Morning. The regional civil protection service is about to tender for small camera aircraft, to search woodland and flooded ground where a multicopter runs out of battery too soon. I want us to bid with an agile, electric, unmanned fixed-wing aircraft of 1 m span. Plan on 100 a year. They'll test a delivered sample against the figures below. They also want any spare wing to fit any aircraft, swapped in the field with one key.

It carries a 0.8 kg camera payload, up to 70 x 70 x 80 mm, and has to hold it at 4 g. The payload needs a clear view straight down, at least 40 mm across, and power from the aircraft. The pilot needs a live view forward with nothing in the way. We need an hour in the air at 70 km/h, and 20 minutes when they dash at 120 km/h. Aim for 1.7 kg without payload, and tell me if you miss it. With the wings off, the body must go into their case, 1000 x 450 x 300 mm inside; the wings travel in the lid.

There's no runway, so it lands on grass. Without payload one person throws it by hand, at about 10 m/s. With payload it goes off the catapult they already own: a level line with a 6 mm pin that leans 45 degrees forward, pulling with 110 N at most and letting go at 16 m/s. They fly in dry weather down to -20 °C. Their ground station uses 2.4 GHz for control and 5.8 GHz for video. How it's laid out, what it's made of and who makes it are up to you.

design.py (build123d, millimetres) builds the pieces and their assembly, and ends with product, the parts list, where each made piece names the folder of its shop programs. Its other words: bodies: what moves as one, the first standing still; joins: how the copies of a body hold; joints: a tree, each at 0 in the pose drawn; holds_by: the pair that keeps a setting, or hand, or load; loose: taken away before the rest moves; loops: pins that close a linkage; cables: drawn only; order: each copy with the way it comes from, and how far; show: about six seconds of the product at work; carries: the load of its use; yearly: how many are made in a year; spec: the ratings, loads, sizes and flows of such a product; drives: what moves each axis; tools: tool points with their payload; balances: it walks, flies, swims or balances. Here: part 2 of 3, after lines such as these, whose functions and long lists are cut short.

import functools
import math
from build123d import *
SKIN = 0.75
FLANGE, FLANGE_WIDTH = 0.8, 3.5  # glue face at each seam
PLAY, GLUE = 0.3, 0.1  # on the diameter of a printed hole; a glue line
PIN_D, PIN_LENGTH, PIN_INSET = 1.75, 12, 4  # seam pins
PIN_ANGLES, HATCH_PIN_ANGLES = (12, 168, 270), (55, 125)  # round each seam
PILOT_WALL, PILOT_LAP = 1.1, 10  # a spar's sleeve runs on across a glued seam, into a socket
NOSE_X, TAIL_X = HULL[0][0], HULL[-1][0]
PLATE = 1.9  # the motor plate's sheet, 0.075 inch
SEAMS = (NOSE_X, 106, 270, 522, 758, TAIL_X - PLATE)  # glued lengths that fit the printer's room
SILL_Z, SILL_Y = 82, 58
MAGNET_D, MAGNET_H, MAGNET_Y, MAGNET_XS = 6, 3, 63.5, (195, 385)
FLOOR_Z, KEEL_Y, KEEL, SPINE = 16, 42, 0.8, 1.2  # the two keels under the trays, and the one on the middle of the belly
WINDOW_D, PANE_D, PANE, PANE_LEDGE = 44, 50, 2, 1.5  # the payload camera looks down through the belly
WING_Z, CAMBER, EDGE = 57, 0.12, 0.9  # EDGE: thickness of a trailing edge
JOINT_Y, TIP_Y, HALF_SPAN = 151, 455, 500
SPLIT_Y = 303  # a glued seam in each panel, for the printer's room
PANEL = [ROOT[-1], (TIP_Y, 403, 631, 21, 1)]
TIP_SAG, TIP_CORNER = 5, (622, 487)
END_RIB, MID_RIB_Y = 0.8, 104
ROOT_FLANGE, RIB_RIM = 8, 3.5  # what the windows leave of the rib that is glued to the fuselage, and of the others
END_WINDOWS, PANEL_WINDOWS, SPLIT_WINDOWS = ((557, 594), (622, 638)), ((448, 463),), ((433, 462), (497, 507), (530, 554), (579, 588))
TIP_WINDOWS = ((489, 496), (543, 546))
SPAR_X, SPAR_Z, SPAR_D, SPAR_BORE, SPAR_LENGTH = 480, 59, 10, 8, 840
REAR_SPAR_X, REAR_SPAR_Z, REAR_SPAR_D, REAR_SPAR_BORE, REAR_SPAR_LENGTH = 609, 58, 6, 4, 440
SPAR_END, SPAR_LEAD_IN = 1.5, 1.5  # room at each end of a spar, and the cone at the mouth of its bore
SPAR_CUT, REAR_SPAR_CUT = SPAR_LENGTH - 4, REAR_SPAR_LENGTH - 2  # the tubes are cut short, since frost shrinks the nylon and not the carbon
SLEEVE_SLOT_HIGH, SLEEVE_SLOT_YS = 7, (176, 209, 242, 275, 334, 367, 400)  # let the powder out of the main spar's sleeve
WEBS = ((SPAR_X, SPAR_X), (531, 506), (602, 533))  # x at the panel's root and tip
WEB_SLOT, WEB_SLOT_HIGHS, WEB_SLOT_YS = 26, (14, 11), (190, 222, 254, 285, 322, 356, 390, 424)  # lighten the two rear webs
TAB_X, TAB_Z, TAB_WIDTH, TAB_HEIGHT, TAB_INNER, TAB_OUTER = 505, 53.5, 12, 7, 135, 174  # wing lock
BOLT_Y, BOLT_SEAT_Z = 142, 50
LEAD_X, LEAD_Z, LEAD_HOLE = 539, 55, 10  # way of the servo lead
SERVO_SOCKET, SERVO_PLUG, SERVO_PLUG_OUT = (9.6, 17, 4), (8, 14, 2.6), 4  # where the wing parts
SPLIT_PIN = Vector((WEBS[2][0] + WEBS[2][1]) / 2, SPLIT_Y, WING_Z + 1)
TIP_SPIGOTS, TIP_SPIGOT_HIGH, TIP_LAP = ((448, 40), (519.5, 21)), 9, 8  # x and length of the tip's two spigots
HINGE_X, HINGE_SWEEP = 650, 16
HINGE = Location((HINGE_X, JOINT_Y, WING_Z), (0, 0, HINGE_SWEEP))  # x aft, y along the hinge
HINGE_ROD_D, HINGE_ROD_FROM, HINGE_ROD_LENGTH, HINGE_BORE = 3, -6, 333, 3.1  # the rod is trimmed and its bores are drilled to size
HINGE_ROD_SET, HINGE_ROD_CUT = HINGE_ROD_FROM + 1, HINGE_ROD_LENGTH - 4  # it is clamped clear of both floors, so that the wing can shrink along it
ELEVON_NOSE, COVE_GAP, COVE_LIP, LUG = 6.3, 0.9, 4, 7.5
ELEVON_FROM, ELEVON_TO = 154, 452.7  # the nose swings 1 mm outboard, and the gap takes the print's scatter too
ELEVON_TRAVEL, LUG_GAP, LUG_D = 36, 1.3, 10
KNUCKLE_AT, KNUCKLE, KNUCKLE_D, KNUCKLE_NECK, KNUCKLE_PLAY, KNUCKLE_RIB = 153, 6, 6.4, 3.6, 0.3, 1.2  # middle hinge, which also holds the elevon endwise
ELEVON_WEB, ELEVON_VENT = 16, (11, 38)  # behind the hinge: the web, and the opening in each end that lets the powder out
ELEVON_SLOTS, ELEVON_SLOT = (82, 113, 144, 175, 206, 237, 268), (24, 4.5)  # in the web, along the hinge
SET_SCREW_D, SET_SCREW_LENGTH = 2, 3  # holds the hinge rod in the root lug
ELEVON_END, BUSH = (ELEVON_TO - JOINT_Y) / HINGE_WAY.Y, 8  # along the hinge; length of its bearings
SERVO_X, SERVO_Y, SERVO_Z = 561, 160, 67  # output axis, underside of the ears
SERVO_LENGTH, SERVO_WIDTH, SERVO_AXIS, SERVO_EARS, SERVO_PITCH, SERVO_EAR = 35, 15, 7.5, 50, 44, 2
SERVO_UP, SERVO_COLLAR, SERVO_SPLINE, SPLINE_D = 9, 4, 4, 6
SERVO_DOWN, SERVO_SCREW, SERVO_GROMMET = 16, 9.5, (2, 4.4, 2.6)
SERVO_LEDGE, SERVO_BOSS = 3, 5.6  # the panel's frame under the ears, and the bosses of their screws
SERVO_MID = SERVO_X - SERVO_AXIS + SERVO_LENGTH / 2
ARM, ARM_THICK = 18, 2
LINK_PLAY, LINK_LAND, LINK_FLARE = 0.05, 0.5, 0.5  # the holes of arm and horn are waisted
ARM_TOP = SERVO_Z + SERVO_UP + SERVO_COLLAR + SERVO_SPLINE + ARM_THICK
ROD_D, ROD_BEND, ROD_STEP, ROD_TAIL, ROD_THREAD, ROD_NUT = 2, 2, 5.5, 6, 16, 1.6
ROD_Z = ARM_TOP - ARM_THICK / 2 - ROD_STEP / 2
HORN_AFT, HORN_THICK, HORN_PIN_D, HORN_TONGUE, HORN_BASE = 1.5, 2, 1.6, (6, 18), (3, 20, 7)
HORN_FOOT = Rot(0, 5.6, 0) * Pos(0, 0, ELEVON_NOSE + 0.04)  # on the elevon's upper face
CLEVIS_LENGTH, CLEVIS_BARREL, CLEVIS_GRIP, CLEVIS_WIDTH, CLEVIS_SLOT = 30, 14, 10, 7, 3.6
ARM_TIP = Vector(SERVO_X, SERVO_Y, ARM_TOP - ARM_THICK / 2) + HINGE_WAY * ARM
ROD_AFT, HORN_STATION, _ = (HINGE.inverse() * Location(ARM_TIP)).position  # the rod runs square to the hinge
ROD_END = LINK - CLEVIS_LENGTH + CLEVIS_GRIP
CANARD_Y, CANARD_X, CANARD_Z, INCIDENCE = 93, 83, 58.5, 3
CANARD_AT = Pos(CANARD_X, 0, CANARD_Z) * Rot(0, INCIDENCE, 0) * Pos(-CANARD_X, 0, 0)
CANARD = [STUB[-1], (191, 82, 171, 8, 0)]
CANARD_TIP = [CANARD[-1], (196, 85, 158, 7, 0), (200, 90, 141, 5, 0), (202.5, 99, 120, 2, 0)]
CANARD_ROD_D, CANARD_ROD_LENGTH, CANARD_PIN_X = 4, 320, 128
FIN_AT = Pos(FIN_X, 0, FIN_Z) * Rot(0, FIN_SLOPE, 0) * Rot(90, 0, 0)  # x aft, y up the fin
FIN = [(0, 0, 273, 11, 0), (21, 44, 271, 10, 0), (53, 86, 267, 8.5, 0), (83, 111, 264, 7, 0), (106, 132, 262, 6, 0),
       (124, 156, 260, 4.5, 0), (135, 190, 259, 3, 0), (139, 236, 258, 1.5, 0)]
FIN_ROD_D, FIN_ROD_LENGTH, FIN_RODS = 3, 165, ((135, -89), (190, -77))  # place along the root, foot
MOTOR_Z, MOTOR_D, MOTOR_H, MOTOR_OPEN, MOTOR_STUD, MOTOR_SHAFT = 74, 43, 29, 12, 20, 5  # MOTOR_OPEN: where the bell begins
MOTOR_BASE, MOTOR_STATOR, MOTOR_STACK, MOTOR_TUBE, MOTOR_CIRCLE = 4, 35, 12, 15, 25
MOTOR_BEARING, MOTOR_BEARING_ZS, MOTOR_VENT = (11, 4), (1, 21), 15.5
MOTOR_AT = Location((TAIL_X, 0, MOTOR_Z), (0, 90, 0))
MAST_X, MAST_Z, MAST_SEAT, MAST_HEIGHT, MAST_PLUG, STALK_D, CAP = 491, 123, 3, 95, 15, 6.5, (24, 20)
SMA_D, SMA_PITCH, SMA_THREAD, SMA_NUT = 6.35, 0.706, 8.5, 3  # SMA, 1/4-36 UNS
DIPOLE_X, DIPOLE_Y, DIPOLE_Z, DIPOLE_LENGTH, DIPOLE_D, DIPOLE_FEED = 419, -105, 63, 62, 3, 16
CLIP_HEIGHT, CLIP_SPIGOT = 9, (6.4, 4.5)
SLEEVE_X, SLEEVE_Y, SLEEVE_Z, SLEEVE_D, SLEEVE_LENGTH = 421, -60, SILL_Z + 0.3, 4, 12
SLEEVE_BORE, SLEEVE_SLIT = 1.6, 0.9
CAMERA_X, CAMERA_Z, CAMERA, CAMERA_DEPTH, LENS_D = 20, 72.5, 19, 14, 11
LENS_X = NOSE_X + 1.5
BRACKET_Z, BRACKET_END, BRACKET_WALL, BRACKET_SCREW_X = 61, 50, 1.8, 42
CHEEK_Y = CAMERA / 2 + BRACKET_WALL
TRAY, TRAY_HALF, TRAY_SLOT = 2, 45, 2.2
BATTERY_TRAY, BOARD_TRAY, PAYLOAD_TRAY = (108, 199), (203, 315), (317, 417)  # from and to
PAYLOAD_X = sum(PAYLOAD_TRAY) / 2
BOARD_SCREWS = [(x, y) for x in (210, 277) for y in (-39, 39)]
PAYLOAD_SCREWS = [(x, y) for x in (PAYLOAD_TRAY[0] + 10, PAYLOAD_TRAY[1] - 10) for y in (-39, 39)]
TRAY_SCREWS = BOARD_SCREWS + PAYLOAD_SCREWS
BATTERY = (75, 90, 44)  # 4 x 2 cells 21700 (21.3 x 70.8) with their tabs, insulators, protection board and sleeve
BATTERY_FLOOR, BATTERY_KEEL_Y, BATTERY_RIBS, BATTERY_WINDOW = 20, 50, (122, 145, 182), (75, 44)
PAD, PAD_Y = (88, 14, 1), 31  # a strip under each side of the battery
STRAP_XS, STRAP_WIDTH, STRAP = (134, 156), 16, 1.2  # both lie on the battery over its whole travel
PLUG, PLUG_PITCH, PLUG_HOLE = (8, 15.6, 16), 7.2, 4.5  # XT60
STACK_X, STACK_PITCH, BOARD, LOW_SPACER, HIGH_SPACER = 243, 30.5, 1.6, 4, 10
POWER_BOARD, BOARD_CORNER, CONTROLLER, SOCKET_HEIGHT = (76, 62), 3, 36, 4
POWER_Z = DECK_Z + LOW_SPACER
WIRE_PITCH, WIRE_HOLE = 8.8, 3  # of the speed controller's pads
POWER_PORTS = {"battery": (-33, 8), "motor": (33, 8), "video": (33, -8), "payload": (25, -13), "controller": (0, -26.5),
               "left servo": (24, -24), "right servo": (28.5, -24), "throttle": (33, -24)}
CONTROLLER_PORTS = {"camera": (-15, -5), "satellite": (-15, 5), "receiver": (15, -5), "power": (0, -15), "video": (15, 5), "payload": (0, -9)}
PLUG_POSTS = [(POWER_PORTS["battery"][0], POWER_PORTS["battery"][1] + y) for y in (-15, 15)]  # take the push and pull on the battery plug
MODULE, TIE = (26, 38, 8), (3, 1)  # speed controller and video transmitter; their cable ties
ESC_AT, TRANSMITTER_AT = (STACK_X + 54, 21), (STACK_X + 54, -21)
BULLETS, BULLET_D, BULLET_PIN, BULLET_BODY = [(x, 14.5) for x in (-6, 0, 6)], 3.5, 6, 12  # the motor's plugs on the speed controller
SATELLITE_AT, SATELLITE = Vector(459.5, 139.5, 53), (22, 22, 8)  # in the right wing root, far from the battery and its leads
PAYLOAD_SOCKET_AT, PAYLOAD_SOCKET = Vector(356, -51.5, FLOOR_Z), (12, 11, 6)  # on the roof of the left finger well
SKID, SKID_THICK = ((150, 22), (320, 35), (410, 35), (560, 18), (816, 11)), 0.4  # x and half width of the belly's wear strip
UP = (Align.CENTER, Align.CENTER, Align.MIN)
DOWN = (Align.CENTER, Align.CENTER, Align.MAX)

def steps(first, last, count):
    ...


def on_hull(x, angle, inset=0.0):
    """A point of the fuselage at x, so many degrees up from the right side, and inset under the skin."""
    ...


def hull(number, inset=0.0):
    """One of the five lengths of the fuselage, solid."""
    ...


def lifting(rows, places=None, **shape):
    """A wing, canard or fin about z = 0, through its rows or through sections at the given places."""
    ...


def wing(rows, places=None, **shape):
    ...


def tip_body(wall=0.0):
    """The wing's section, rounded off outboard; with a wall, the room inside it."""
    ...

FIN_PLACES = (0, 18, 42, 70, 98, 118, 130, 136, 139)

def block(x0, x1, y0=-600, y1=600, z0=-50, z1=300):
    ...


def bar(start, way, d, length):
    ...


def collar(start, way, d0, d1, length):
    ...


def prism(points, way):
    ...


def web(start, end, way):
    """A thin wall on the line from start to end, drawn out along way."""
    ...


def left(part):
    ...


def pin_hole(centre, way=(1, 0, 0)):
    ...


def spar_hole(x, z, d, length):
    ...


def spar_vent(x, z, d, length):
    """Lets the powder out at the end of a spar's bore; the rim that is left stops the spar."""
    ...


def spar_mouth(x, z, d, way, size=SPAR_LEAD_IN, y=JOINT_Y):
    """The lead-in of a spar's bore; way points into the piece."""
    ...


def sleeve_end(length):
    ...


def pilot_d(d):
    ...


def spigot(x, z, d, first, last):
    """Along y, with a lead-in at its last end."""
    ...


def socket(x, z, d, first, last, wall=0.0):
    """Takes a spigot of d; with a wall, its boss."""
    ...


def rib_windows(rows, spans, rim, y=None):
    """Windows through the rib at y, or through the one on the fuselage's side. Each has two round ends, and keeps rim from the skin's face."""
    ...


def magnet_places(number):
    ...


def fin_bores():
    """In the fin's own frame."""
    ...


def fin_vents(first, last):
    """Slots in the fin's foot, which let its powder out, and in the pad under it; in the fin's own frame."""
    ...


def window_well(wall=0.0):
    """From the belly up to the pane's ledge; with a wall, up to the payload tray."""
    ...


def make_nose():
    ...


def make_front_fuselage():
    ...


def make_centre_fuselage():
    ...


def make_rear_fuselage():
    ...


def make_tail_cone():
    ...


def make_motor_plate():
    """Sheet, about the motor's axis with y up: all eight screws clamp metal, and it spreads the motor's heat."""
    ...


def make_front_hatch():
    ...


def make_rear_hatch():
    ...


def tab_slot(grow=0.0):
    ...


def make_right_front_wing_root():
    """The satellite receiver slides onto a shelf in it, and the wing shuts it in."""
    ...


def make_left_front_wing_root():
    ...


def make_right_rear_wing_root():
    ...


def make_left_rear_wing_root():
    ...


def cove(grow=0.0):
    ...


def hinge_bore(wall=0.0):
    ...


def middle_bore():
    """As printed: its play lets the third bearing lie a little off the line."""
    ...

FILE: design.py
def slotted_web(ends, high):
    root, tip = (Vector(x, y, 30) for x, y in zip(ends, (JOINT_Y, TIP_Y + 1)))
    with BuildPart() as wall:
        add(web(root, tip, (0, 0, 60)))
        with BuildSketch(Plane.YZ):
            with Locations(*((y, WING_Z + high / 7) for y in WEB_SLOT_YS)):
                SlotOverall(WEB_SLOT, high)
        extrude(amount=TAIL_X, mode=Mode.SUBTRACT)
    return wall.part


def tip_spigots(grow, first, last):
    """Two ovals across the tip joint, from first to last along y."""
    with BuildPart() as ovals:
        with BuildSketch(Plane.XZ.offset(-first)):
            for x, length in TIP_SPIGOTS:
                with Locations((x, WING_Z + 2)):
                    SlotOverall(length + 2 * grow, TIP_SPIGOT_HIGH + 2 * grow)
        extrude(amount=first - last)
    return ovals.part


@functools.cache
def panel_shell():
    """Skin, ribs, webs, spar sleeves and hinge cove of the whole right panel."""
    ears, rear_end = SERVO_EARS / 2 + 1.2, sleeve_end(REAR_SPAR_LENGTH)
    with BuildPart() as room:
        add(wing(PANEL, wall=SKIN, nose=1.5))
        add([block(0, TAIL_X, 0, JOINT_Y + END_RIB), block(0, TAIL_X, SPLIT_Y - FLANGE, SPLIT_Y + FLANGE), block(0, TAIL_X, TIP_Y - FLANGE), cove(SKIN)], mode=Mode.SUBTRACT)
        add([web((SPAR_X, JOINT_Y, 30), (SPAR_X, TIP_Y + 1, 30), (0, 0, 60)), *map(slotted_web, WEBS[1:], WEB_SLOT_HIGHS)], mode=Mode.SUBTRACT)
        add([bar((SPAR_X, JOINT_Y, SPAR_Z), (0, 1, 0), SPAR_D + PLAY + 2 * SKIN, sleeve_end(SPAR_LENGTH) - JOINT_Y), bar(SPLIT_PIN - Vector(0, 7.6, 0), (0, 1, 0), 4.8, 15.2),
             bar((REAR_SPAR_X, JOINT_Y, REAR_SPAR_Z), (0, 1, 0), REAR_SPAR_D + PLAY + 2 * SKIN, rear_end - JOINT_Y),
             web((REAR_SPAR_X, JOINT_Y, 30), (REAR_SPAR_X, rear_end - 1, 30), (0, 0, 60)), tab_slot(1.2), block(TAB_X - 0.5, TAB_X + 0.5, JOINT_Y, TAB_OUTER),
             block(SERVO_MID - ears, SERVO_MID + ears, JOINT_Y, SERVO_Y + SERVO_WIDTH / 2 + 1.4, SERVO_Z - SERVO_LEDGE)], mode=Mode.SUBTRACT)
        add([socket(SPAR_X, SPAR_Z, pilot_d(SPAR_D), SPLIT_Y, SPLIT_Y + PILOT_LAP + 2, FLANGE),
             *(bar((SERVO_MID + end * SERVO_PITCH / 2, SERVO_Y, SERVO_Z), (0, 0, -1), SERVO_BOSS, SERVO_SCREW) for end in (-1, 1))], mode=Mode.SUBTRACT)
        add([collar((x, JOINT_Y, z), (0, 1, 0), d + 4 * SPAR_LEAD_IN, d + 1, 5) for x, z, d in ((SPAR_X, SPAR_Z, SPAR_D), (REAR_SPAR_X, REAR_SPAR_Z, REAR_SPAR_D))], mode=Mode.SUBTRACT)
        add([tip_spigots(PLAY / 2 + SKIN, TIP_Y - TIP_LAP, TIP_Y), HINGE * block(-18, 0, KNUCKLE_AT - KNUCKLE_RIB / 2, KNUCKLE_AT + KNUCKLE_RIB / 2)], mode=Mode.SUBTRACT)
    with BuildPart() as panel:
        add(wing(PANEL))
        add(cove(), mode=Mode.SUBTRACT)
        add(room.part, mode=Mode.SUBTRACT)
        add([*rib_windows(PANEL, SPLIT_WINDOWS, RIB_RIM + 1, SPLIT_Y), *rib_windows(PANEL, TIP_WINDOWS, RIB_RIM + 1, TIP_Y)], mode=Mode.SUBTRACT)
        with BuildSketch(Plane.YZ.offset(SPAR_X)):
            with Locations(*((y, SPAR_Z) for y in SLEEVE_SLOT_YS)):
                SlotOverall(WEB_SLOT, SLEEVE_SLOT_HIGH)
        extrude(amount=SPAR_D, both=True, mode=Mode.SUBTRACT)
        add(pin_hole(SPLIT_PIN, (0, 1, 0)), mode=Mode.SUBTRACT)
    return panel.part


def lug(d, neck, first, last):
    """An eye on the cove's wall, from first to last along the hinge."""
    with BuildPart() as eye:
        with BuildSketch(Plane.XZ.offset(-first)):
            Circle(d / 2)
            Rectangle(ELEVON_NOSE + COVE_GAP + 0.3, neck, align=(Align.MAX, Align.CENTER))
        extrude(amount=first - last)
    return HINGE * eye.part


@functools.cache
def make_right_inner_wing_panel():
    """The outer panel is located by the pilot round the main spar, so that their bores lie in line, and clocked by the seam pin."""
    long, wide, _ = SERVO_GROMMET
    with BuildPart() as panel:
        add(panel_shell())
        add(block(0, TAIL_X, SPLIT_Y), mode=Mode.SUBTRACT)
        add(spigot(SPAR_X, SPAR_Z, pilot_d(SPAR_D), SPLIT_Y - 3, SPLIT_Y + PILOT_LAP))
        add(lug(LUG_D, 8.4, -4, LUG) & block(0, TAIL_X, JOINT_Y))
        add(lug(KNUCKLE_D, KNUCKLE_NECK, KNUCKLE_AT - KNUCKLE / 2, KNUCKLE_AT + KNUCKLE / 2))
        with BuildSketch(Plane.XY.offset(SERVO_Z - SERVO_DOWN - 0.3)):
            with Locations((SERVO_MID, SERVO_Y)):
                Rectangle(SERVO_LENGTH + 0.6, SERVO_WIDTH + 0.6)
            with Locations((SERVO_X - SERVO_AXIS, SERVO_Y)):
                Rectangle(2 * (long + PLAY), wide + 2 * PLAY)  # the servo's lead passes down this notch
        extrude(amount=30, mode=Mode.SUBTRACT)
        with BuildSketch(Plane.XY.offset(SERVO_Z)):
            with Locations((SERVO_MID, SERVO_Y)):
                Rectangle(SERVO_EARS + 0.6, SERVO_WIDTH + 0.6)
        extrude(amount=10, mode=Mode.SUBTRACT)
        with Locations((SERVO_MID, SERVO_Y, SERVO_Z)):
            with GridLocations(SERVO_PITCH, 0, 2, 1):
                Hole(1.7 / 2, SERVO_SCREW - 1)
        with BuildSketch(Plane.XZ.offset(-JOINT_Y)):
            with Locations((524, WING_Z + 3), (627, WING_Z + 1)):
                Circle(5)
        extrude(amount=-END_RIB, mode=Mode.SUBTRACT)
        add([bar((LEAD_X, JOINT_Y, LEAD_Z), (0, 1, 0), LEAD_HOLE, 3), tab_slot(), hinge_bore(), *rib_windows(PANEL, PANEL_WINDOWS, RIB_RIM, JOINT_Y)], mode=Mode.SUBTRACT)
        add([spar_hole(SPAR_X, SPAR_Z, SPAR_D, SPAR_LENGTH), spar_hole(REAR_SPAR_X, REAR_SPAR_Z, REAR_SPAR_D, REAR_SPAR_LENGTH),
             spar_vent(REAR_SPAR_X, REAR_SPAR_Z, REAR_SPAR_BORE, REAR_SPAR_LENGTH)], mode=Mode.SUBTRACT)
        add([spar_mouth(SPAR_X, SPAR_Z, SPAR_D, 1), spar_mouth(REAR_SPAR_X, REAR_SPAR_Z, REAR_SPAR_D, 1), middle_bore(),
             HINGE * bar((0, LUG / 2, -1), (0, 0, -1), SET_SCREW_D + 1, LUG_D)], mode=Mode.SUBTRACT)  # the last takes an M2 heat-set insert
    return panel.part


def make_left_inner_wing_panel():
    return left(make_right_inner_wing_panel())


@functools.cache
def make_right_outer_wing_panel():
    floor_y = SPLIT_Y + PILOT_LAP + PLAY
    with BuildPart() as panel:
        add(panel_shell())
        add([block(0, TAIL_X, 0, SPLIT_Y), tip_spigots(PLAY / 2, TIP_Y - TIP_LAP - 1, TIP_Y + 1)], mode=Mode.SUBTRACT)
        add([spar_hole(SPAR_X, SPAR_Z, SPAR_D, SPAR_LENGTH), spar_vent(SPAR_X, SPAR_Z, SPAR_BORE - 2, SPAR_LENGTH)], mode=Mode.SUBTRACT)
        add([socket(SPAR_X, SPAR_Z, pilot_d(SPAR_D), SPLIT_Y - 1, floor_y), spar_mouth(SPAR_X, SPAR_Z, SPAR_D, 1, 0.7, floor_y)], mode=Mode.SUBTRACT)
    return panel.part


def make_left_outer_wing_panel():
    return left(make_right_outer_wing_panel())


@functools.cache
def make_right_wing_tip():
    corner = Vector(PANEL[-1][2], TIP_Y, 30)
    trailing = Vector(*TIP_CORNER, 30) - corner
    with BuildPart() as room:
        add(tip_body(SKIN + 0.05))
        add([block(0, TAIL_X, 0, TIP_Y + FLANGE), hinge_bore(1.5)], mode=Mode.SUBTRACT)
    with BuildPart() as tip:
        add(tip_body())
        add(prism([corner, corner + trailing * 2, (390, corner.Y + trailing.Y * 2, 30), (390, TIP_Y, 30)], (0, 0, 60)), mode=Mode.INTERSECT)
        add(room.part, mode=Mode.SUBTRACT)
        add(tip_spigots(0, TIP_Y - TIP_LAP, TIP_Y))  # glued into the panel's sockets
        chamfer(tip.edges().group_by(Axis.Y)[0], 0.4)
        add([hinge_bore(), tip_spigots(-0.9, TIP_Y - TIP_LAP - 1, TIP_Y + 2), *rib_windows(PANEL, TIP_WINDOWS, RIB_RIM + 1, TIP_Y)], mode=Mode.SUBTRACT)
    return tip.part


def make_left_wing_tip():
    return left(make_right_wing_tip())


def elevon_body(wall=0.0):
    """A round nose about the hinge and two straight faces to the trailing edge."""
    ends = [(HINGE.inverse() * Pos(trail, y, WING_Z)).position for y, _, trail, *_ in PANEL]
    wires = []
    for along in (-25, 325):
        chord = ends[0].X + (ends[1].X - ends[0].X) * (along - ends[0].Y) / (ends[1].Y - ends[0].Y)
        lean = math.asin((ELEVON_NOSE - EDGE / 2) / chord)
        radius, edge = ELEVON_NOSE - wall, EDGE / 2
        shoulder = [Vector(radius * math.sin(lean), along, side * radius * math.cos(lean)) for side in (1, -1)]
        tail = [Vector((radius - edge) / math.sin(lean), along, side * edge) for side in (1, -1)]
        wires.append(Wire([Edge.make_three_point_arc(shoulder[0], (-radius, along, 0), shoulder[1]), Edge.make_line(shoulder[1], tail[1]),
                           Edge.make_line(tail[1], tail[0]), Edge.make_line(tail[0], shoulder[0])]))
    return HINGE * Solid.make_loft(wires, ruled=True)


def elevon_web():
    with BuildPart() as wall:
        add(block(ELEVON_WEB, ELEVON_WEB + SKIN, 30, ELEVON_END - 24))
        with BuildSketch(Plane.YZ):
            with Locations(*((along, 0) for along in ELEVON_SLOTS)):
                SlotOverall(*ELEVON_SLOT)
        extrude(amount=2 * ELEVON_WEB, mode=Mode.SUBTRACT)
    return HINGE * wall.part


def knuckle_pocket():
    """Room in the elevon's nose for the middle hinge, over the whole travel; the cove's lips hide it."""
    with BuildPart() as pocket:
        with BuildSketch(Plane.XZ.offset(-KNUCKLE_AT)):
            Circle(KNUCKLE_D / 2 + 0.5)
            for turn in (-ELEVON_TRAVEL, 0, ELEVON_TRAVEL):
                Rectangle(2 * ELEVON_NOSE, KNUCKLE_NECK + 0.8, turn, align=(Align.MAX, Align.CENTER))
        extrude(amount=KNUCKLE / 2 + KNUCKLE_PLAY, both=True)
    return HINGE * pocket.part


@functools.cache
def make_right_elevon():
    horn, root, cheek = HINGE * Pos(0, HORN_STATION, 0), LUG + LUG_GAP, KNUCKLE / 2 + KNUCKLE_PLAY + 1.5
    funnels = [(0, along, 0) for along in (KNUCKLE_AT - cheek - BUSH, ELEVON_END - 2 * BUSH)]  # lead the rod into the middle and outer bearings
    vent = elevon_body(2 * SKIN) & HINGE * block(*ELEVON_VENT)
    with BuildPart() as room:
        add(elevon_body(SKIN))
        add(block(0, TAIL_X, ELEVON_FROM + FLANGE, ELEVON_TO - FLANGE), mode=Mode.INTERSECT)
        add([HINGE * block(-10, 9, -30, root + 0.9), horn * block(HORN_TONGUE[0] - 1.5, HORN_TONGUE[1] + 1.5, -2.3, 2.3),
             *(HINGE * bar((0, along, 0), (0, 1, 0), HINGE_ROD_D + 2.6, BUSH + 3) for along in (root - 3, ELEVON_END - BUSH - 1))], mode=Mode.SUBTRACT)
        add([HINGE * collar(funnel, (0, 1, 0), 13, HINGE_ROD_D + 2.2, BUSH + 1) for funnel in funnels], mode=Mode.SUBTRACT)
        add(HINGE * block(-10, KNUCKLE_D / 2 + 1.4, KNUCKLE_AT - cheek, KNUCKLE_AT + cheek), mode=Mode.SUBTRACT)
        add(elevon_web(), mode=Mode.SUBTRACT)
    with BuildPart() as elevon:
        add(elevon_body())
        add(block(0, TAIL_X, ELEVON_FROM, ELEVON_TO), mode=Mode.INTERSECT)
        add(room.part, mode=Mode.SUBTRACT)
        add([HINGE * block(-10, 8, -30, root), knuckle_pocket()], mode=Mode.SUBTRACT)  # clear the panel's two lugs
        add(horn * HORN_FOOT * block(HORN_TONGUE[0] - 0.2, HORN_TONGUE[1] + 0.2, -HORN_THICK / 2 - GLUE, HORN_THICK / 2 + GLUE, -6.3, 2), mode=Mode.SUBTRACT)
        add([vent & block(0, TAIL_X, y - 2, y + 2) for y in (ELEVON_FROM, ELEVON_TO)], mode=Mode.SUBTRACT)  # the powder is blown through
        add([HINGE * collar(funnel, (0, 1, 0), 10, HINGE_BORE - 0.2, BUSH) for funnel in funnels], mode=Mode.SUBTRACT)
        add(hinge_bore(), mode=Mode.SUBTRACT)
        add(middle_bore(), mode=Mode.SUBTRACT)
    return elevon.part


def make_left_elevon():
    return left(make_right_elevon())


def make_wing_tab():
    """Glued into the panel."""
    with BuildPart() as tab:
        with BuildSketch():
            with Locations((0, TAB_INNER - BOLT_Y)):
                Rectangle(TAB_WIDTH, TAB_OUTER - TAB_INNER, align=(Align.CENTER, Align.MIN))
            Circle(5 / 2, mode=Mode.SUBTRACT)  # M4 heat-set insert
        extrude(amount=TAB_HEIGHT)
        chamfer(tab.faces().filter_by(Axis.Y).edges(), 1.2)
    return tab.part


# ================================================================ canards and fin
@functools.cache
def make_right_canard():
    """The rod's sleeve ends open in the hollow, so that the powder can be pushed through."""
    with BuildPart() as room:
        add(lifting(CANARD, (CANARD_Y + END_RIB, CANARD[1][0]), wall=SKIN, nose=1.5, swept=1.1))
        add(lifting(CANARD_TIP, steps(CANARD[1][0] - 0.5, CANARD_TIP[2][0] - 1, 3), wall=SKIN + 0.25, nose=3, swept=1.5))
        add([block(CANARD_X - SKIN / 2, CANARD_X + SKIN / 2, 0, CANARD_ROD_LENGTH / 2 - 1),
             bar((CANARD_X, 0, 0), (0, 1, 0), CANARD_ROD_D + PLAY + 2 * SKIN, CANARD_ROD_LENGTH / 2),
             bar((CANARD_PIN_X, CANARD_Y, 0), (0, 1, 0), 4.6, 7.6)], mode=Mode.SUBTRACT)
    with BuildPart() as blade:
        add(lifting(CANARD))
        add(lifting(CANARD_TIP))
        add(room.part, mode=Mode.SUBTRACT)
        add([spar_hole(CANARD_X, 0, CANARD_ROD_D, CANARD_ROD_LENGTH), pin_hole((CANARD_PIN_X, CANARD_Y, 0), (0, 1, 0))], mode=Mode.SUBTRACT)
        with BuildSketch(Plane.XZ.offset(-CANARD_Y)):  # lets the powder out
            with Locations((73, 0), (105, 0)):
                SlotOverall(11, 5)
        extrude(amount=-2, mode=Mode.SUBTRACT)
    return blade.part


def make_left_canard():
    return left(make_right_canard())


def make_fin():
    """Built lying, with y up the fin. The rods' sleeves end open in the hollow, so that the powder can be pushed through."""
    with BuildPart() as room:
        add(lifting(FIN, FIN_PLACES[:7], wall=SKIN + 0.02, nose=5, swept=2))
        add(block(0, 300, -1, FLANGE), mode=Mode.SUBTRACT)
        for x, foot in FIN_RODS:
            top = foot + FIN_ROD_LENGTH - 1
            add([block(x - SKIN / 2, x + SKIN / 2, 0, top - 1), bar((x, 0, 0), (0, 1, 0), FIN_ROD_D + PLAY + 2 * SKIN, top)], mode=Mode.SUBTRACT)
    with BuildPart() as fin:
        add(lifting(FIN, FIN_PLACES))
        add(room.part, mode=Mode.SUBTRACT)
        add([*fin_bores(), fin_vents(0, 2)], mode=Mode.SUBTRACT)
    return fin.part


# ================================================================ small made pieces
def make_camera_bracket():
    """Carries the camera between two cheeks.."""
    with BuildPart() as bracket:
        with BuildSketch():
            RectangleRounded(BRACKET_END - CAMERA_X, 2 * CHEEK_Y, 1, align=(Align.MIN, Align.CENTER))
        extrude(amount=BRACKET_WALL)
        with Locations((BRACKET_SCREW_X - CAMERA_X, 0)):
            Cylinder(4.5, 5.4, align=UP)
            Hole(4 / 2)  # M3 heat-set insert
        for y in (CHEEK_Y, BRACKET_WALL - CHEEK_Y):
            with BuildSketch(Plane.XZ.offset(-y)):
                Polygon((1, 0), (CAMERA_DEPTH + 6, 0), (CAMERA_DEPTH - 2, 16.5), (2, 16.5), align=None)
                with Locations((CAMERA_DEPTH / 2, CAMERA_Z - BRACKET_Z)):
                    Circle(2.4 / 2, mode=Mode.SUBTRACT)
            extrude(amount=BRACKET_WALL)
    return bracket.part


def make_antenna_clip():
    with BuildPart() as clip:
        with BuildSketch():
            Circle(4.8)
        with BuildSketch(Plane.XY.offset(CLIP_HEIGHT)):
            Circle(6.5)
        loft()
        Cylinder(CLIP_SPIGOT[0] / 2, CLIP_SPIGOT[1], align=DOWN)
        chamfer(clip.edges().group_by(Axis.Z)[0], 0.3)
        with Locations((0, 0, CLIP_HEIGHT)):
            CounterSinkHole((DIPOLE_D + 0.2) / 2, DIPOLE_D / 2 + 0.7, 20, 90)
    return clip.part


def tray_blank(span, half=TRAY_HALF):
    """Trays are drawn in the aircraft's x and y."""
    return Pos(sum(span) / 2, 0) * RectangleRounded(span[1] - span[0], 2 * half, 4, mode=Mode.PRIVATE)


def make_battery_tray():
    """The battery is moved along it to set the balance.."""
    with BuildPart() as tray:
        with BuildSketch():
            add(tray_blank(BATTERY_TRAY, BATTERY_KEEL_Y + 3))
            with Locations(*((x, 0) for x in STRAP_XS)):
                with GridLocations(0, BATTERY[1] + STRAP, 1, 2):
                    SlotOverall(STRAP_WIDTH + 3, TRAY_SLOT, mode=Mode.SUBTRACT)
            with Locations((sum(BATTERY_TRAY) / 2, 0)):
                RectangleRounded(*BATTERY_WINDOW, 6, mode=Mode.SUBTRACT)  # clears the catapult's seat, and shows the straps as they are threaded
        extrude(amount=TRAY)
    return tray.part


def make_payload_tray():
    """Comes out with four screws."""
    with BuildPart() as tray:
        with BuildSketch():
            add(tray_blank(PAYLOAD_TRAY))
            with Locations(*PAYLOAD_SCREWS):
                Circle(3.6 / 2, mode=Mode.SUBTRACT)
            with Locations((PAYLOAD_X, 0)):
                with GridLocations(30, 30, 3, 3):
                    Circle(3.4 / 2, mode=Mode.SUBTRACT)
                Circle(WINDOW_D / 2, mode=Mode.SUBTRACT)
        extrude(amount=TRAY)
    return tray.part


def make_window():
    """Hard-coated polycarbonate. It goes in from below, so a knock presses it onto its ledge."""
    with BuildPart() as pane:
        with BuildSketch():
            Circle(PANE_D / 2)
        extrude(amount=PANE)
    return pane.part


def make_board_tray():
    """Comes out with four screws, with all the boards on it.."""
    with BuildPart() as tray:
        with BuildSketch():
            add(tray_blank(BOARD_TRAY))
            with Locations(*BOARD_SCREWS):
                Circle(3.6 / 2, mode=Mode.SUBTRACT)
            with Locations((STACK_X, 0)):
                with GridLocations(STACK_PITCH, STACK_PITCH, 2, 2):
                    Circle(3.4 / 2, mode=Mode.SUBTRACT)
                with Locations(*PLUG_POSTS):
                    Circle(3.4 / 2, mode=Mode.SUBTRACT)
                SlotOverall(40, 16, mode=Mode.SUBTRACT)  # air under the power board
                with GridLocations(0, 58, 1, 2):
                    SlotOverall(48, 16, mode=Mode.SUBTRACT)
            with Locations(ESC_AT, TRANSMITTER_AT):
                with GridLocations(MODULE[0] + TIE[1], 0, 2, 1):
                    SlotOverall(TIE[0] + 3, TRAY_SLOT, rotation=90, mode=Mode.SUBTRACT)
        extrude(amount=TRAY)
    return tray.part

def make_pushrod():
    """A Z-bend for the servo arm at the origin, M2 thread at the far end."""
    tail = (-ROD_BEND - ROD_TAIL, ROD_STEP / 2)
    with BuildPart() as rod:
        with BuildLine(Plane.XZ):
            FilletPolyline(tail, (0, ROD_STEP / 2), (0, -ROD_STEP / 2), (ROD_END, -ROD_STEP / 2), radius=ROD_BEND)
        with BuildSketch(Plane.YZ.offset(tail[0])):
            with Locations((0, tail[1])):
                Circle(ROD_D / 2)
        sweep()
    return rod.part


def board_blank(length, width):
    with BuildSketch(mode=Mode.PRIVATE) as blank:
        RectangleRounded(length, width, BOARD_CORNER)
        with GridLocations(STACK_PITCH, STACK_PITCH, 2, 2):  # the 30.5 mm pattern of flight controllers
            Circle(3.2 / 2, mode=Mode.SUBTRACT)
    return blank.sketch


def make_power_board():
    """Current sensor, the servos' regulator, fuses and sockets.."""
    with BuildPart() as board:
        extrude(board_blank(*POWER_BOARD), amount=BOARD)
        with Locations(*PLUG_POSTS):
            Hole(3.2 / 2)
        for port, pitch, d in (("battery", PLUG_PITCH, PLUG_HOLE), ("motor", WIRE_PITCH, WIRE_HOLE)):
            with Locations(POWER_PORTS[port]):
                with GridLocations(0, pitch, 1, 2):
                    Hole(d / 2)
    return board.part


# ================================================================ bought: stock and fasteners
def make_round(d, length, bore=0.0, lead_in=0.2):
    """A rod, pin, tube, magnet, spacer or washer from z = 0 up."""
    with BuildPart() as piece:
        Cylinder(d / 2, length, align=UP)
        if lead_in:
            chamfer(piece.edges().filter_by(GeomType.CIRCLE), lead_in)
        if bore:
            Hole(bore / 2)
    return piece.part


def make_insert(d, length):
    with BuildPart() as insert:
        Cylinder((d + 1) / 2, length, align=DOWN)
        Hole(d / 2)
    return insert.part


def make_screw(d, length, head, high, key=0.0, dome=0.55, point=0.12):
    """With a hexagon socket of the size key, or else a cross recess."""
    with BuildPart() as screw:
        Cylinder(head / 2, high, align=UP)
        fillet(screw.edges().group_by(Axis.Z)[-1], high * dome)
        Cylinder(d / 2, length, align=DOWN)
        chamfer(screw.edges().group_by(Axis.Z)[0], d * point)
        with BuildSketch(Plane.XY.offset(high)):
            if key:
                RegularPolygon(key / 2, 6, major_radius=False)
            else:
                Rectangle(head / 2, d / 5)
                Rectangle(d / 5, head / 2)
        extrude(amount=-high * 0.6, mode=Mode.SUBTRACT)
    return screw.part


def make_set_screw(d, length, key):
    with BuildPart() as screw:
        Cylinder(d / 2, length, align=DOWN)
        chamfer(screw.edges().group_by(Axis.Z)[0], d * 0.12)
        with BuildSketch():
            RegularPolygon(key / 2, 6, major_radius=False)
        extrude(amount=-1.2, mode=Mode.SUBTRACT)
    return screw.part


def make_nut(d, flats, high, flange=0.0, ring=0.0):
    """ring: height of the nylon ring that locks it."""
    with BuildPart() as nut:
        with BuildSketch():
            RegularPolygon(flats / 2, 6, major_radius=False)
        extrude(amount=high)
        Cone(0.475 * flats + 1.732 * high, 0.475 * flats, high, align=UP, mode=Mode.INTERSECT)
        if flange:
            Cylinder(flange / 2, 1, align=UP)
        if ring:
            Cylinder(0.46 * flats, high + ring, align=UP)
        Hole(d / 2)
    return nut.part


def make_band(width, high, wide, thick, buckle):
    """A strap or cable tie round something of that width and height, and round the tray under it."""
    with BuildPart() as band:
        with BuildSketch(Plane.YZ):
            with Locations((0, (high - TRAY) / 2)):
                RectangleRounded(width + 2 * thick, high + TRAY + 2 * thick, thick + 0.3)
                RectangleRounded(width, high + TRAY, 0.3, mode=Mode.SUBTRACT)
        extrude(amount=wide / 2, both=True)
        with Locations((0, width / 4, high)):
            Box(wide + 2, buckle, 3.5, align=UP)
    return band.part


def make_wear_strip():
    """Tape along the belly as far as the motor, for landing, trimmed round the window's well. It is renewed when worn.."""
    outline = prism([(x, side * half, -1) for side in (1, -1) for x, half in SKID[::side]], (0, 0, MOTOR_Z))
    with BuildPart() as strip:
        for number in (1, 2, 3, 4):
            belly = min((face for face in hull(number).faces() if face.geom_type != GeomType.PLANE), key=lambda face: face.center().Z)
            add(Solid.extrude((belly & outline).face(), (0, 0, -SKID_THICK)))
        add(window_well(0.5), mode=Mode.SUBTRACT)
    return strip.part


def make_cable_sleeve():
    """Along -y. It is slit along its top, and the antenna's lead is pressed in with its plug on."""
    with BuildPart() as sleeve:
        with BuildSketch(Plane.XZ):
            Circle(SLEEVE_D / 2)
            Circle(SLEEVE_BORE / 2, mode=Mode.SUBTRACT)
            Rectangle(SLEEVE_SLIT, SLEEVE_D, align=(Align.CENTER, Align.MIN), mode=Mode.SUBTRACT)
        extrude(amount=SLEEVE_LENGTH)
    return sleeve.part


# ================================================================ bought: servo and linkage
def spline(grow=0.0):
    """25 teeth."""
    with BuildSketch(mode=Mode.PRIVATE) as teeth:
        Polygon(*(Vector(SPLINE_D / 2 + grow - 0.25 * (k % 2), 0).rotate(Axis.Z, 7.2 * k) for k in range(50)), align=None)
    return teeth.sketch


def waisted(d, thick):
    """A hole about the origin, in which a pin of d rocks with little play."""
    land, mouth = (d + LINK_PLAY) / 2, (d + LINK_PLAY + LINK_FLARE) / 2
    with BuildPart(mode=Mode.PRIVATE) as hole:
        with BuildSketch(Plane.XZ):
            Polygon((0, -thick / 2), (mouth, -thick / 2), (land, -LINK_LAND / 2), (land, LINK_LAND / 2), (mouth, thick / 2), (0, thick / 2), align=None)
        revolve(axis=Axis.Z)
    return hole.part


def make_servo_case():
    """About its output axis, with the underside of the ears at z = 0."""
    with BuildPart() as case:
        with BuildSketch(Plane.XY.offset(-SERVO_DOWN)):
            with Locations((SERVO_MID - SERVO_X, 0)):
                RectangleRounded(SERVO_LENGTH, SERVO_WIDTH, 1)
        extrude(amount=SERVO_DOWN + SERVO_UP)
        chamfer(case.edges().group_by(Axis.Z)[-1], 0.6)
        with BuildSketch():
            with Locations((SERVO_MID - SERVO_X, 0)):
                RectangleRounded(SERVO_EARS, SERVO_WIDTH, 1.5)
                with GridLocations(SERVO_PITCH, 0, 2, 1):
                    Circle(2.6 / 2, mode=Mode.SUBTRACT)
        extrude(amount=SERVO_EAR)
        with Locations((0, 0, SERVO_UP)):  # covers of the output gear and of the gear before it
            Cylinder(SERVO_AXIS - 0.8, SERVO_COLLAR, align=UP)
            with Locations((SERVO_AXIS, 0)):
                Cylinder(3.5, SERVO_COLLAR - 1.5, align=UP)
        with Locations((-SERVO_AXIS, 0, LEAD_Z - SERVO_Z)):
            Box(*SERVO_GROMMET, align=(Align.MAX, Align.CENTER, Align.CENTER))  # where the lead leaves
        with Locations((0, 0, SERVO_UP + SERVO_COLLAR)):
            Hole(SPLINE_D / 2 + 0.05, 8)
    return case.part


def make_servo_output():
    top = SERVO_UP + SERVO_COLLAR
    with BuildPart() as shaft:
        with Locations((0, 0, top)):
            Cylinder(SPLINE_D / 2, 7.9, align=DOWN)
        extrude(Pos(0, 0, top) * spline(), amount=SERVO_SPLINE)
        with Locations((0, 0, top + SERVO_SPLINE)):
            Hole(2.5 / 2, 6)
    return shaft.part


def make_servo_arm():
    """Along x, with the top of the spline at z = 0."""
    with BuildPart() as arm:
        with BuildSketch():
            Polygon((0, -4.5), (ARM, -3), (ARM, 3), (0, 4.5), align=None)
            Circle(4.5)
            with Locations((ARM, 0)):
                Circle(3)
        extrude(amount=ARM_THICK)
        add([Pos(ARM - back, 0, ARM_THICK / 2) * waisted(ROD_D, ARM_THICK) for back in (0, 4.5, 9)], mode=Mode.SUBTRACT)
        Cylinder(4.5, SERVO_SPLINE - 0.4, align=DOWN)
        extrude(spline(0.01), amount=SERVO_SPLINE, dir=(0, 0, -1), mode=Mode.SUBTRACT)
        Hole(2.7 / 2)
    return arm.part


def make_clevis():
    """About its pin; the rod comes from -x."""
    with BuildPart() as clevis:
        with BuildSketch(Plane.XZ):
            with Locations(((CLEVIS_BARREL - CLEVIS_LENGTH) / 2, 0)):
                SlotCenterToCenter(CLEVIS_LENGTH - CLEVIS_BARREL, 6.5)
            Circle(HORN_PIN_D / 2, mode=Mode.SUBTRACT)
        extrude(amount=CLEVIS_WIDTH / 2, both=True)
        with BuildSketch(Plane.YZ.offset(-CLEVIS_LENGTH)):
            Circle(3)
        extrude(amount=CLEVIS_BARREL)
        Box(2 * (CLEVIS_LENGTH - CLEVIS_BARREL), CLEVIS_SLOT, 10, mode=Mode.SUBTRACT)
        with Locations(Location((-CLEVIS_LENGTH, 0, 0), (0, -90, 0))):
            Hole(ROD_D / 2, CLEVIS_BARREL + 0.5)
    return clevis.part


def make_horn():
    """In the frame of the elevon's hinge."""
    front, rear, half = HORN_BASE
    high = ROD_Z - WING_Z
    foot = [(HORN_FOOT * Pos(x, 0, 1)).position for x in (front, rear)]
    with BuildPart() as horn:
        with BuildSketch(Plane.XZ):
            Polygon(*((p.X, p.Z) for p in foot), (HORN_AFT + 2.6, high + 7.4), (HORN_AFT - 3, high + 6), (HORN_AFT - 3, high - 3), align=None)
            with Locations((HORN_AFT, high + 6)):
                Circle(3.05)
        extrude(amount=HORN_THICK / 2, both=True)
        add([Location((HORN_AFT, 0, high + up), (90, 0, 0)) * waisted(HORN_PIN_D, HORN_THICK) for up in (-5, 0, 5)], mode=Mode.SUBTRACT)
        with BuildSketch(Plane(HORN_FOOT)):
            with Locations(((front + rear) / 2, 0)):
                RectangleRounded(rear - front, 2 * half, 1.5)
        extrude(amount=1.5)
        add(HORN_FOOT * block(*HORN_TONGUE, -HORN_THICK / 2, HORN_THICK / 2, -6, 0))  # glued into the elevon
    return horn.part


# ================================================================ bought: motor, with its mounting face at z = 0
def make_motor_base():
    with BuildPart() as base:
        with BuildSketch():
            Circle(MOTOR_STATOR / 2 - 1)
            with PolarLocations(MOTOR_STATOR / 2 - 1, 4):
                Circle(8, mode=Mode.SUBTRACT)
            with PolarLocations(MOTOR_CIRCLE / 2, 4, 45):
                Circle(3 / 2, mode=Mode.SUBTRACT)
        extrude(amount=MOTOR_BASE)
        top = MOTOR_BEARING_ZS[1] + MOTOR_BEARING[1]
        Cylinder(MOTOR_TUBE / 2, top, align=UP)  # carries the stator and both bearings
        Hole(MOTOR_BEARING[0] / 2 - 1)
        with Locations((0, 0, top), Location((0, 0, MOTOR_BEARING_ZS[0]), (180, 0, 0))):
            Cylinder(MOTOR_BEARING[0] / 2, 2 * MOTOR_BEARING[1], mode=Mode.SUBTRACT)
    return base.part


def make_motor_stator():
    """Twelve wound teeth."""
    with BuildPart() as stator:
        with BuildSketch(Plane.XY.offset(MOTOR_OPEN + 0.5)):
            Circle(MOTOR_STATOR / 2)
            Circle(MOTOR_TUBE / 2, mode=Mode.SUBTRACT)
            with PolarLocations(MOTOR_STATOR / 2, 12, 15):
                Rectangle(14, 0.8, mode=Mode.SUBTRACT)
        extrude(amount=MOTOR_STACK)
        with BuildSketch(Plane.XY.offset(MOTOR_BASE + 1)):
            with PolarLocations(MOTOR_STATOR / 2 - 4.4, 12):
                RectangleRounded(7.4, 4.8, 1.5)
        extrude(amount=MOTOR_H - MOTOR_BASE - 5)
    return stator.part


def make_motor_bell():
    """Fourteen magnets in a steel ring, spokes and the shaft."""
    with BuildPart() as bell:
        with BuildSketch(Plane.XY.offset(MOTOR_OPEN)):
            Circle(MOTOR_D / 2)
            Circle(MOTOR_D / 2 - 1.8, mode=Mode.SUBTRACT)
            with PolarLocations(MOTOR_STATOR / 2 + 1.6, 14):
                Rectangle(2.6, 6.5)
        extrude(amount=MOTOR_H - MOTOR_OPEN - 3)
        with Locations((0, 0, MOTOR_H - 3)):
            Cone(MOTOR_D / 2, MOTOR_D / 2 - 2, 2, align=UP)
            Cylinder(8, 3, align=UP)
        with BuildSketch(Plane.XY.offset(MOTOR_H - 3)):
            with PolarLocations(13, 6):
                RectangleRounded(8, 8, 3)
        extrude(amount=3, mode=Mode.SUBTRACT)
        with Locations((0, 0, MOTOR_H)):
            Cylinder(MOTOR_SHAFT / 2, MOTOR_STUD, align=UP)  # M5, for a folding 9 x 7 inch propeller
            Cylinder(MOTOR_SHAFT / 2 - 0.02, MOTOR_H, align=DOWN)
        Cylinder(3.4, MOTOR_BEARING_ZS[0] - 0.1, align=UP)  # holds the shaft ahead of the front bearing
        with Locations((0, 0, MOTOR_BEARING_ZS[1] + MOTOR_BEARING[1])):
            Cylinder(3.4, 2, align=UP)  # puts the thrust on the rear bearing's inner ring
        chamfer(bell.edges().group_by(Axis.Z)[-1], 0.5)
    return bell.part


# ================================================================ bought: antennas
def make_antenna_socket():
    """SMA bulkhead socket, with its shoulder at z = 0.."""
    with BuildPart() as socket:
        with BuildSketch():
            RegularPolygon(8 / 2, 6, major_radius=False)
        extrude(amount=-2)
        Cylinder(2, 8, align=DOWN)
        Cylinder(SMA_D / 2, MAST_SEAT + SMA_THREAD, align=UP)
        chamfer(socket.edges().group_by(Axis.Z)[-1], 0.4)
    return socket.part


def make_antenna_plug():
    """The video antenna's coupling nut; z = 0 is the seat on the fuselage."""
    with BuildPart() as plug:
        with Locations((0, 0, SMA_NUT + 0.8)):
            Cylinder(5.5, MAST_PLUG - SMA_NUT - 0.8, align=UP)
        chamfer(plug.edges().filter_by(GeomType.CIRCLE), 0.6)
        with BuildSketch(Plane.XY.offset(SMA_NUT + 2.5)):
            with PolarLocations(5.9, 12):
                Circle(0.9)
        extrude(amount=6, mode=Mode.SUBTRACT)
        Cylinder(SMA_D / 2, SMA_THREAD, align=UP, mode=Mode.SUBTRACT)
    return plug.part


def make_antenna_stalk():
    with BuildPart() as stalk:
        with Locations((0, 0, MAST_HEIGHT)):
            Cylinder(CAP[0] / 2, CAP[1], align=DOWN)
        fillet(stalk.edges().filter_by(GeomType.CIRCLE), 4)
        with Locations((0, 0, MAST_PLUG)):
            Cylinder(STALK_D / 2, MAST_HEIGHT - MAST_PLUG - CAP[1], align=UP)
            Cone(STALK_D / 2 + 1, STALK_D / 2 + 0.4, 12, align=UP)
    return stalk.part


def make_dipole():
    """The control receiver's T antenna; z = 0 is the top of its clip."""
    with BuildPart() as dipole:
        with BuildSketch():
            RectangleRounded(7, 9, 2)
        extrude(amount=DIPOLE_FEED + 3)
        with Locations((0, 0, -CLIP_HEIGHT - 2)):
            Cylinder(DIPOLE_D / 2, DIPOLE_LENGTH, align=UP)
        with Locations((0, 0, DIPOLE_LENGTH - CLIP_HEIGHT - 2)):
            Cylinder(DIPOLE_D / 2 + 0.6, 8, align=DOWN)
        add(bar((0, 0, DIPOLE_FEED), (0, 1, 0), 3.5, 11))
    return dipole.part


# ================================================================ bought: electrics
def make_camera():
    """19 mm micro camera; the front of its case is at x = 0."""
    with BuildPart() as camera:
        with BuildSketch(Plane.YZ):
            RectangleRounded(CAMERA, CAMERA, 2)
        extrude(amount=CAMERA_DEPTH)
        with BuildSketch(Plane.YZ):
            Circle(LENS_D / 2)
        extrude(amount=LENS_X - CAMERA_X)
        with Locations(*(Location((CAMERA_DEPTH / 2, side * CAMERA / 2, 0), (-90 * side, 0, 0)) for side in (-1, 1))):
            Hole(2 / 2, 4.5)
    return camera.part


def make_lens():
    with BuildPart() as lens:
        Cylinder(LENS_D / 2 - 1, 1, align=UP)
        fillet(lens.edges().group_by(Axis.Z)[-1], 0.9)
    return lens.part


def make_pack(size, corner):
    """A battery, receiver or other unit in its shrink sleeve."""
    with BuildPart() as pack:
        Box(*size, align=UP)
        fillet(pack.edges().filter_by(Axis.X), corner)
    return pack.part


def make_module(sockets=()):
    """A speed controller or video transmitter under its ribbed heat spreader."""
    with BuildPart() as module:
        Box(*MODULE, align=UP)
        chamfer(module.edges().filter_by(Axis.Y), 0.5)
        with BuildSketch(Plane.XY.offset(MODULE[2])):
            with Locations((0, 2)):
                with GridLocations(0, 3.2, 1, 5):
                    Rectangle(MODULE[0], 1.6)
        extrude(amount=-2, mode=Mode.SUBTRACT)
        for x, y in sockets:
            with Locations((x, y, MODULE[2])):
                Hole(BULLET_D / 2, BULLET_PIN + 0.5)
    return module.part


def make_bullet():
    with BuildPart() as plug:
        Cylinder(BULLET_D / 2, BULLET_PIN, align=DOWN)
        Cylinder(2.5, BULLET_BODY, align=UP)
        chamfer(plug.edges().group_by(Axis.Z)[0], 0.6)
    return plug.part


def make_servo_plug():
    """Along y, with the mouth of its socket at y = 0."""
    with BuildPart() as plug:
        with Locations((0, SERVO_PLUG_OUT, 0)):
            Box(*SERVO_PLUG, align=(Align.CENTER, Align.MAX, Align.CENTER))
        chamfer(plug.edges().filter_by(Axis.Y).group_by(Axis.Z)[-1], 0.6)  # the key
    return plug.part


def make_servo_socket():
    with BuildPart() as socket:
        Box(*SERVO_SOCKET, align=(Align.CENTER, Align.MAX, Align.CENTER))
        add(make_servo_plug(), mode=Mode.SUBTRACT)
    return socket.part


def make_payload_socket():
    """Four poles, with a key; its mouth looks aft."""
    long, wide, high = PAYLOAD_SOCKET
    with BuildPart() as socket:
        Box(long, wide, high, align=UP)
        with BuildSketch(Plane.YZ.offset(long / 2)):
            with Locations((0, high / 2)):
                Rectangle(wide - 1.6, high - 2.4)
                Rectangle(3, high / 2 - 0.6, align=(Align.CENTER, Align.MIN))
        extrude(amount=-long / 2, mode=Mode.SUBTRACT)
    return socket.part


def make_satellite_receiver():
    with BuildPart() as unit:
        Box(*SATELLITE[:2], SATELLITE[2] / 2, align=UP)
        Box(18, 18, SATELLITE[2], align=UP)  # ceramic patch
    return unit.part


def make_flight_controller():
    with BuildPart() as board:
        extrude(board_blank(CONTROLLER, CONTROLLER), amount=BOARD)
        with Locations((0, 0, BOARD)):
            Box(10, 10, 1.4, align=UP)  # processor
            with Locations((8.5, 5), (-8.5, 0)):
                Box(3, 3, 1, align=UP)  # gyro and barometer
            with Locations((0, CONTROLLER / 2 - 3.6)):
                Box(9, 7, 3.2, align=UP)  # USB socket
            for x, y in CONTROLLER_PORTS.values():
                with Locations((x, y)):
                    Box(3.6, 8, SOCKET_HEIGHT, rotation=(0, 0, 90 * (abs(y) > abs(x))), align=UP)
    return board.part


def plug_section(less=0.0):
    """The keyed outline of an XT60 pair; the pointed side is minus."""
    with BuildSketch(mode=Mode.PRIVATE) as outline:
        Rectangle(PLUG[0] - 2 * less, PLUG[1] - 2 * less)
        chamfer(outline.vertices().group_by(Axis.Y)[0], 2.4 - less / 2)
    return outline.sketch


def make_power_plug():
    """Stands on the power board, with its tails soldered in."""
    with BuildPart() as plug:
        extrude(plug_section(), amount=PLUG[2], dir=(0, 0, 1))
        extrude(Pos(0, 0, PLUG[2] / 2) * plug_section(1), amount=PLUG[2] / 2, dir=(0, 0, 1), mode=Mode.SUBTRACT)
        with GridLocations(0, PLUG_PITCH, 1, 2):
            Cylinder(BULLET_D / 2, PLUG[2] - 1, align=UP)
            Cylinder(PLUG_HOLE / 2 - 0.1, BOARD + 1, align=DOWN)
    return plug.part


def make_battery_socket():
    """z = 0 is the plug's rim."""
    with BuildPart() as socket:
        extrude(plug_section(), amount=PLUG[2] / 2, dir=(0, 0, 1))
        extrude(plug_section(1.03), amount=PLUG[2] / 2 - 0.2, dir=(0, 0, -1))
        with GridLocations(0, PLUG_PITCH, 1, 2):
            Cylinder(BULLET_D / 2, PLUG[2] / 2, align=DOWN, mode=Mode.SUBTRACT)
    return socket.part


# ================================================================ places; copy 1 of a pair is the left one
SIDES = (-1, 1)


def facing(point, way):
    return Plane(origin=point, z_dir=way).location


def across(x, z, length):
    return facing((x, -length / 2, z), (0, 1, 0))


def pin_at(centre, way=(1, 0, 0)):
    return facing(Vector(centre) - Vector(way) * PIN_LENGTH / 2, way)


def on_side(point, side):
    return Vector(point.X, side * point.Y, point.Z)


def hinge_at(side, along=0.0):
    return Location((HINGE_X, side * JOINT_Y, WING_Z), (0, 0, side * HINGE_SWEEP)) * Pos(0, side * along, 0)


SERVOS = [Pos(SERVO_X, side * SERVO_Y, SERVO_Z) for side in SIDES]
OUTPUTS = [place * Rot(0, 0, side * (90 + HINGE_SWEEP)) for side, place in zip(SIDES, SERVOS)]
HORNS = [hinge_at(side, HORN_STATION) for side in SIDES]
CLEVISES = [place * Pos(HORN_AFT, 0, ROD_Z - WING_Z) for place in HORNS]
SET_SCREWS = [hinge_at(side, LUG / 2) * Pos(0, 0, -HINGE_ROD_D / 2 - SET_SCREW_LENGTH) * Rot(180, 0, 0) for side in SIDES]
TABS = [Location((TAB_X, side * BOLT_Y, TAB_Z), (0, 0, 90 - side * 90)) for side in SIDES]
MOTOR_HOLES = [MOTOR_AT * place * Pos(0, 0, -PLATE) * Rot(180, 0, 0) for place in PolarLocations(MOTOR_CIRCLE / 2, 4, 45)]
STACK = [Pos(STACK_X, 0, 0) * place for place in GridLocations(STACK_PITCH, STACK_PITCH, 2, 2)]
POSTS = [Pos(STACK_X + x, y, 0) for x, y in PLUG_POSTS]
PLUG_AT = Pos(STACK_X, 0, POWER_Z + BOARD) * Pos(*POWER_PORTS["battery"])
ROOT_SOCKETS = [Location((LEAD_X, side * JOINT_Y, LEAD_Z), (0, 0, 90 - side * 90)) for side in SIDES]
INSERTS = [*(Pos(x, y, FLOOR_Z) for x, y in TRAY_SCREWS), facing((BRACKET_SCREW_X, 0, BRACKET_Z), (0, 0, -1))]
MAGNETS = magnet_places(1) + magnet_places(2)
PINS = [*(pin_at(on_hull(x, angle, PIN_INSET)) for x in SEAMS[1:-1] for angle in PIN_ANGLES),
        *(pin_at(on_hull(SEAMS[2], angle, PIN_INSET)) for angle in HATCH_PIN_ANGLES),
        *(CANARD_AT * pin_at((CANARD_PIN_X, side * CANARD_Y, 0), (0, 1, 0)) for side in SIDES),
        *(pin_at(on_side(SPLIT_PIN, side), (0, 1, 0)) for side in SIDES)]

if __name__ == "__main__":
    pin, magnet = make_round(PIN_D, PIN_LENGTH), make_round(MAGNET_D, MAGNET_H)
    fin_rod, hinge_rod = make_round(FIN_ROD_D, FIN_ROD_LENGTH), make_round(HINGE_ROD_D, HINGE_ROD_CUT)
    wing_tab, wing_insert, wing_bolt = make_wing_tab(), make_insert(4, 6), make_screw(4, 10, 7.6, 2.2, key=2.5, dome=0.85)
    servo_case, servo_output, servo_arm = make_servo_case(), make_servo_output(), make_servo_arm()
    servo_screw, arm_screw = make_screw(2.2, SERVO_SCREW, 4.2, 1.8, point=0.4), make_screw(2.5, 6, 5, 2.1)
    lock_nut, servo_plug, servo_socket, bullet = make_nut(ROD_D, 4, ROD_NUT), make_servo_plug(), make_servo_socket(), make_bullet()
    plate_screw, plate_insert = make_screw(2.5, 8, 4.5, 2.5, key=2, dome=0.1), make_insert(2.5, 5)
    pushrod, clevis, clevis_pin, horn = make_pushrod(), make_clevis(), make_round(HORN_PIN_D, CLEVIS_WIDTH), make_horn()
    bearing = make_round(*MOTOR_BEARING, bore=MOTOR_SHAFT)
    motor_screw = make_screw(3, 6, 5.5, 3, key=2.5, dome=0.1)
    hinge_insert, set_screw = make_insert(SET_SCREW_D, SET_SCREW_LENGTH), make_set_screw(SET_SCREW_D, SET_SCREW_LENGTH, 0.9)
    camera_screw, tray_screw, tray_insert = make_screw(2, 5, 4, 1.6), make_screw(3, 6, 5.6, 2.4), make_insert(3, 4)
    stack_screw, post_screw = make_screw(3, 25, 5.6, 2.4), make_screw(3, 14, 5.6, 2.4)
    stack_nut, post_nut = make_nut(3, 5.5, 2.4), make_nut(3, 5.5, 2.4, ring=1.6)
    low_spacer, high_spacer = make_round(6, LOW_SPACER, 3.2, 0), make_round(6, HIGH_SPACER, 3.2, 0)
    strap, tie = make_band(BATTERY[1], BATTERY[2] + PAD[2], STRAP_WIDTH, STRAP, 8), make_band(MODULE[0], MODULE[2], *TIE, 4)
    grip_pad = make_pack(PAD, 0.2)
    assembly = Compound(children=[
        Location() * make_nose(),  # Nose-1
        Location() * make_front_fuselage(),  # Front fuselage-1
        Location() * make_centre_fuselage(),  # Centre fuselage-1
        Location() * make_rear_fuselage(),  # Rear fuselage-1
        Location() * make_tail_cone(),  # Tail cone-1
        Plane.YZ.location * Pos(0, MOTOR_Z, SEAMS[-1]) * make_motor_plate(),  # Motor plate-1
        Location() * make_front_hatch(),  # Front hatch-1
        Location() * make_rear_hatch(),  # Rear hatch-1
        Location() * make_left_front_wing_root(),  # Left front wing root-1
        Location() * make_right_front_wing_root(),  # Right front wing root-1
        Location() * make_left_rear_wing_root(),  # Left rear wing root-1
        Location() * make_right_rear_wing_root(),  # Right rear wing root-1
        Location() * make_left_inner_wing_panel(),  # Left inner wing panel-1
        Location() * make_right_inner_wing_panel(),  # Right inner wing panel-1
        Location() * make_left_outer_wing_panel(),  # Left outer wing panel-1
        Location() * make_right_outer_wing_panel(),  # Right outer wing panel-1
        Location() * make_left_wing_tip(),  # Left wing tip-1
        Location() * make_right_wing_tip(),  # Right wing tip-1
        Location() * make_left_elevon(),  # Left elevon-1
        Location() * make_right_elevon(),  # Right elevon-1
        CANARD_AT * make_left_canard(),  # Left canard-1
        CANARD_AT * make_right_canard(),  # Right canard-1
        FIN_AT * make_fin(),  # Fin-1
        Location() * make_wear_strip(),  # Wear strip-1
        across(SPAR_X, SPAR_Z, SPAR_CUT) * make_round(SPAR_D, SPAR_CUT, SPAR_BORE, 0.4),  # Main spar-1
        across(REAR_SPAR_X, REAR_SPAR_Z, REAR_SPAR_CUT) * make_round(REAR_SPAR_D, REAR_SPAR_CUT, REAR_SPAR_BORE, 0.4),  # Rear spar-1
        across(CANARD_X, CANARD_Z, CANARD_ROD_LENGTH) * make_round(CANARD_ROD_D, CANARD_ROD_LENGTH),  # Canard rod-1
        *[FIN_AT * facing((x, foot, 0), (0, 1, 0)) * fin_rod for x, foot in FIN_RODS],  # Fin rod
        *[hinge_at(side, HINGE_ROD_SET) * Rot(-90 * side, 0, 0) * hinge_rod for side in SIDES],  # Hinge rod
        *[place * Pos(0, 0, 0.3) * hinge_insert for place in SET_SCREWS],  # Hinge insert
        *[place * set_screw for place in SET_SCREWS],  # Hinge set screw
        *[place * pin for place in PINS],  # Seam pin
        *[Pos(x, y, z) * magnet for z in (SILL_Z - MAGNET_H, SILL_Z) for x, y in MAGNETS],  # Magnet
        *[place * wing_tab for place in TABS],  # Wing tab
        *[place * Pos(0, 0, TAB_HEIGHT) * wing_insert for place in TABS],  # Wing insert
        *[facing((TAB_X, side * BOLT_Y, BOLT_SEAT_Z), (0, 0, -1)) * wing_bolt for side in SIDES],  # Wing bolt
        *[place * servo_case for place in SERVOS],  # Servo case
        *[place * servo_output for place in OUTPUTS],  # Servo output
        *[Pos(SERVO_MID + end * SERVO_PITCH / 2, side * SERVO_Y, SERVO_Z + SERVO_EAR) * servo_screw for side in SIDES for end in (-1, 1)],  # Servo screw
        *[place * servo_socket for place in ROOT_SOCKETS],  # Servo socket
        *[place * servo_plug for place in ROOT_SOCKETS],  # Servo plug
        *[place * Pos(0, 0, ARM_TOP - ARM_THICK - SERVO_Z) * servo_arm for place in OUTPUTS],  # Servo arm
        *[place * Pos(0, 0, ARM_TOP - SERVO_Z) * arm_screw for place in OUTPUTS],  # Arm screw
        *[Location(on_side(ARM_TIP, side), (0, 0, side * HINGE_SWEEP)) * pushrod for side in SIDES],  # Pushrod
        *[place * facing((-CLEVIS_LENGTH, 0, 0), (-1, 0, 0)) * lock_nut for place in CLEVISES],  # Lock nut
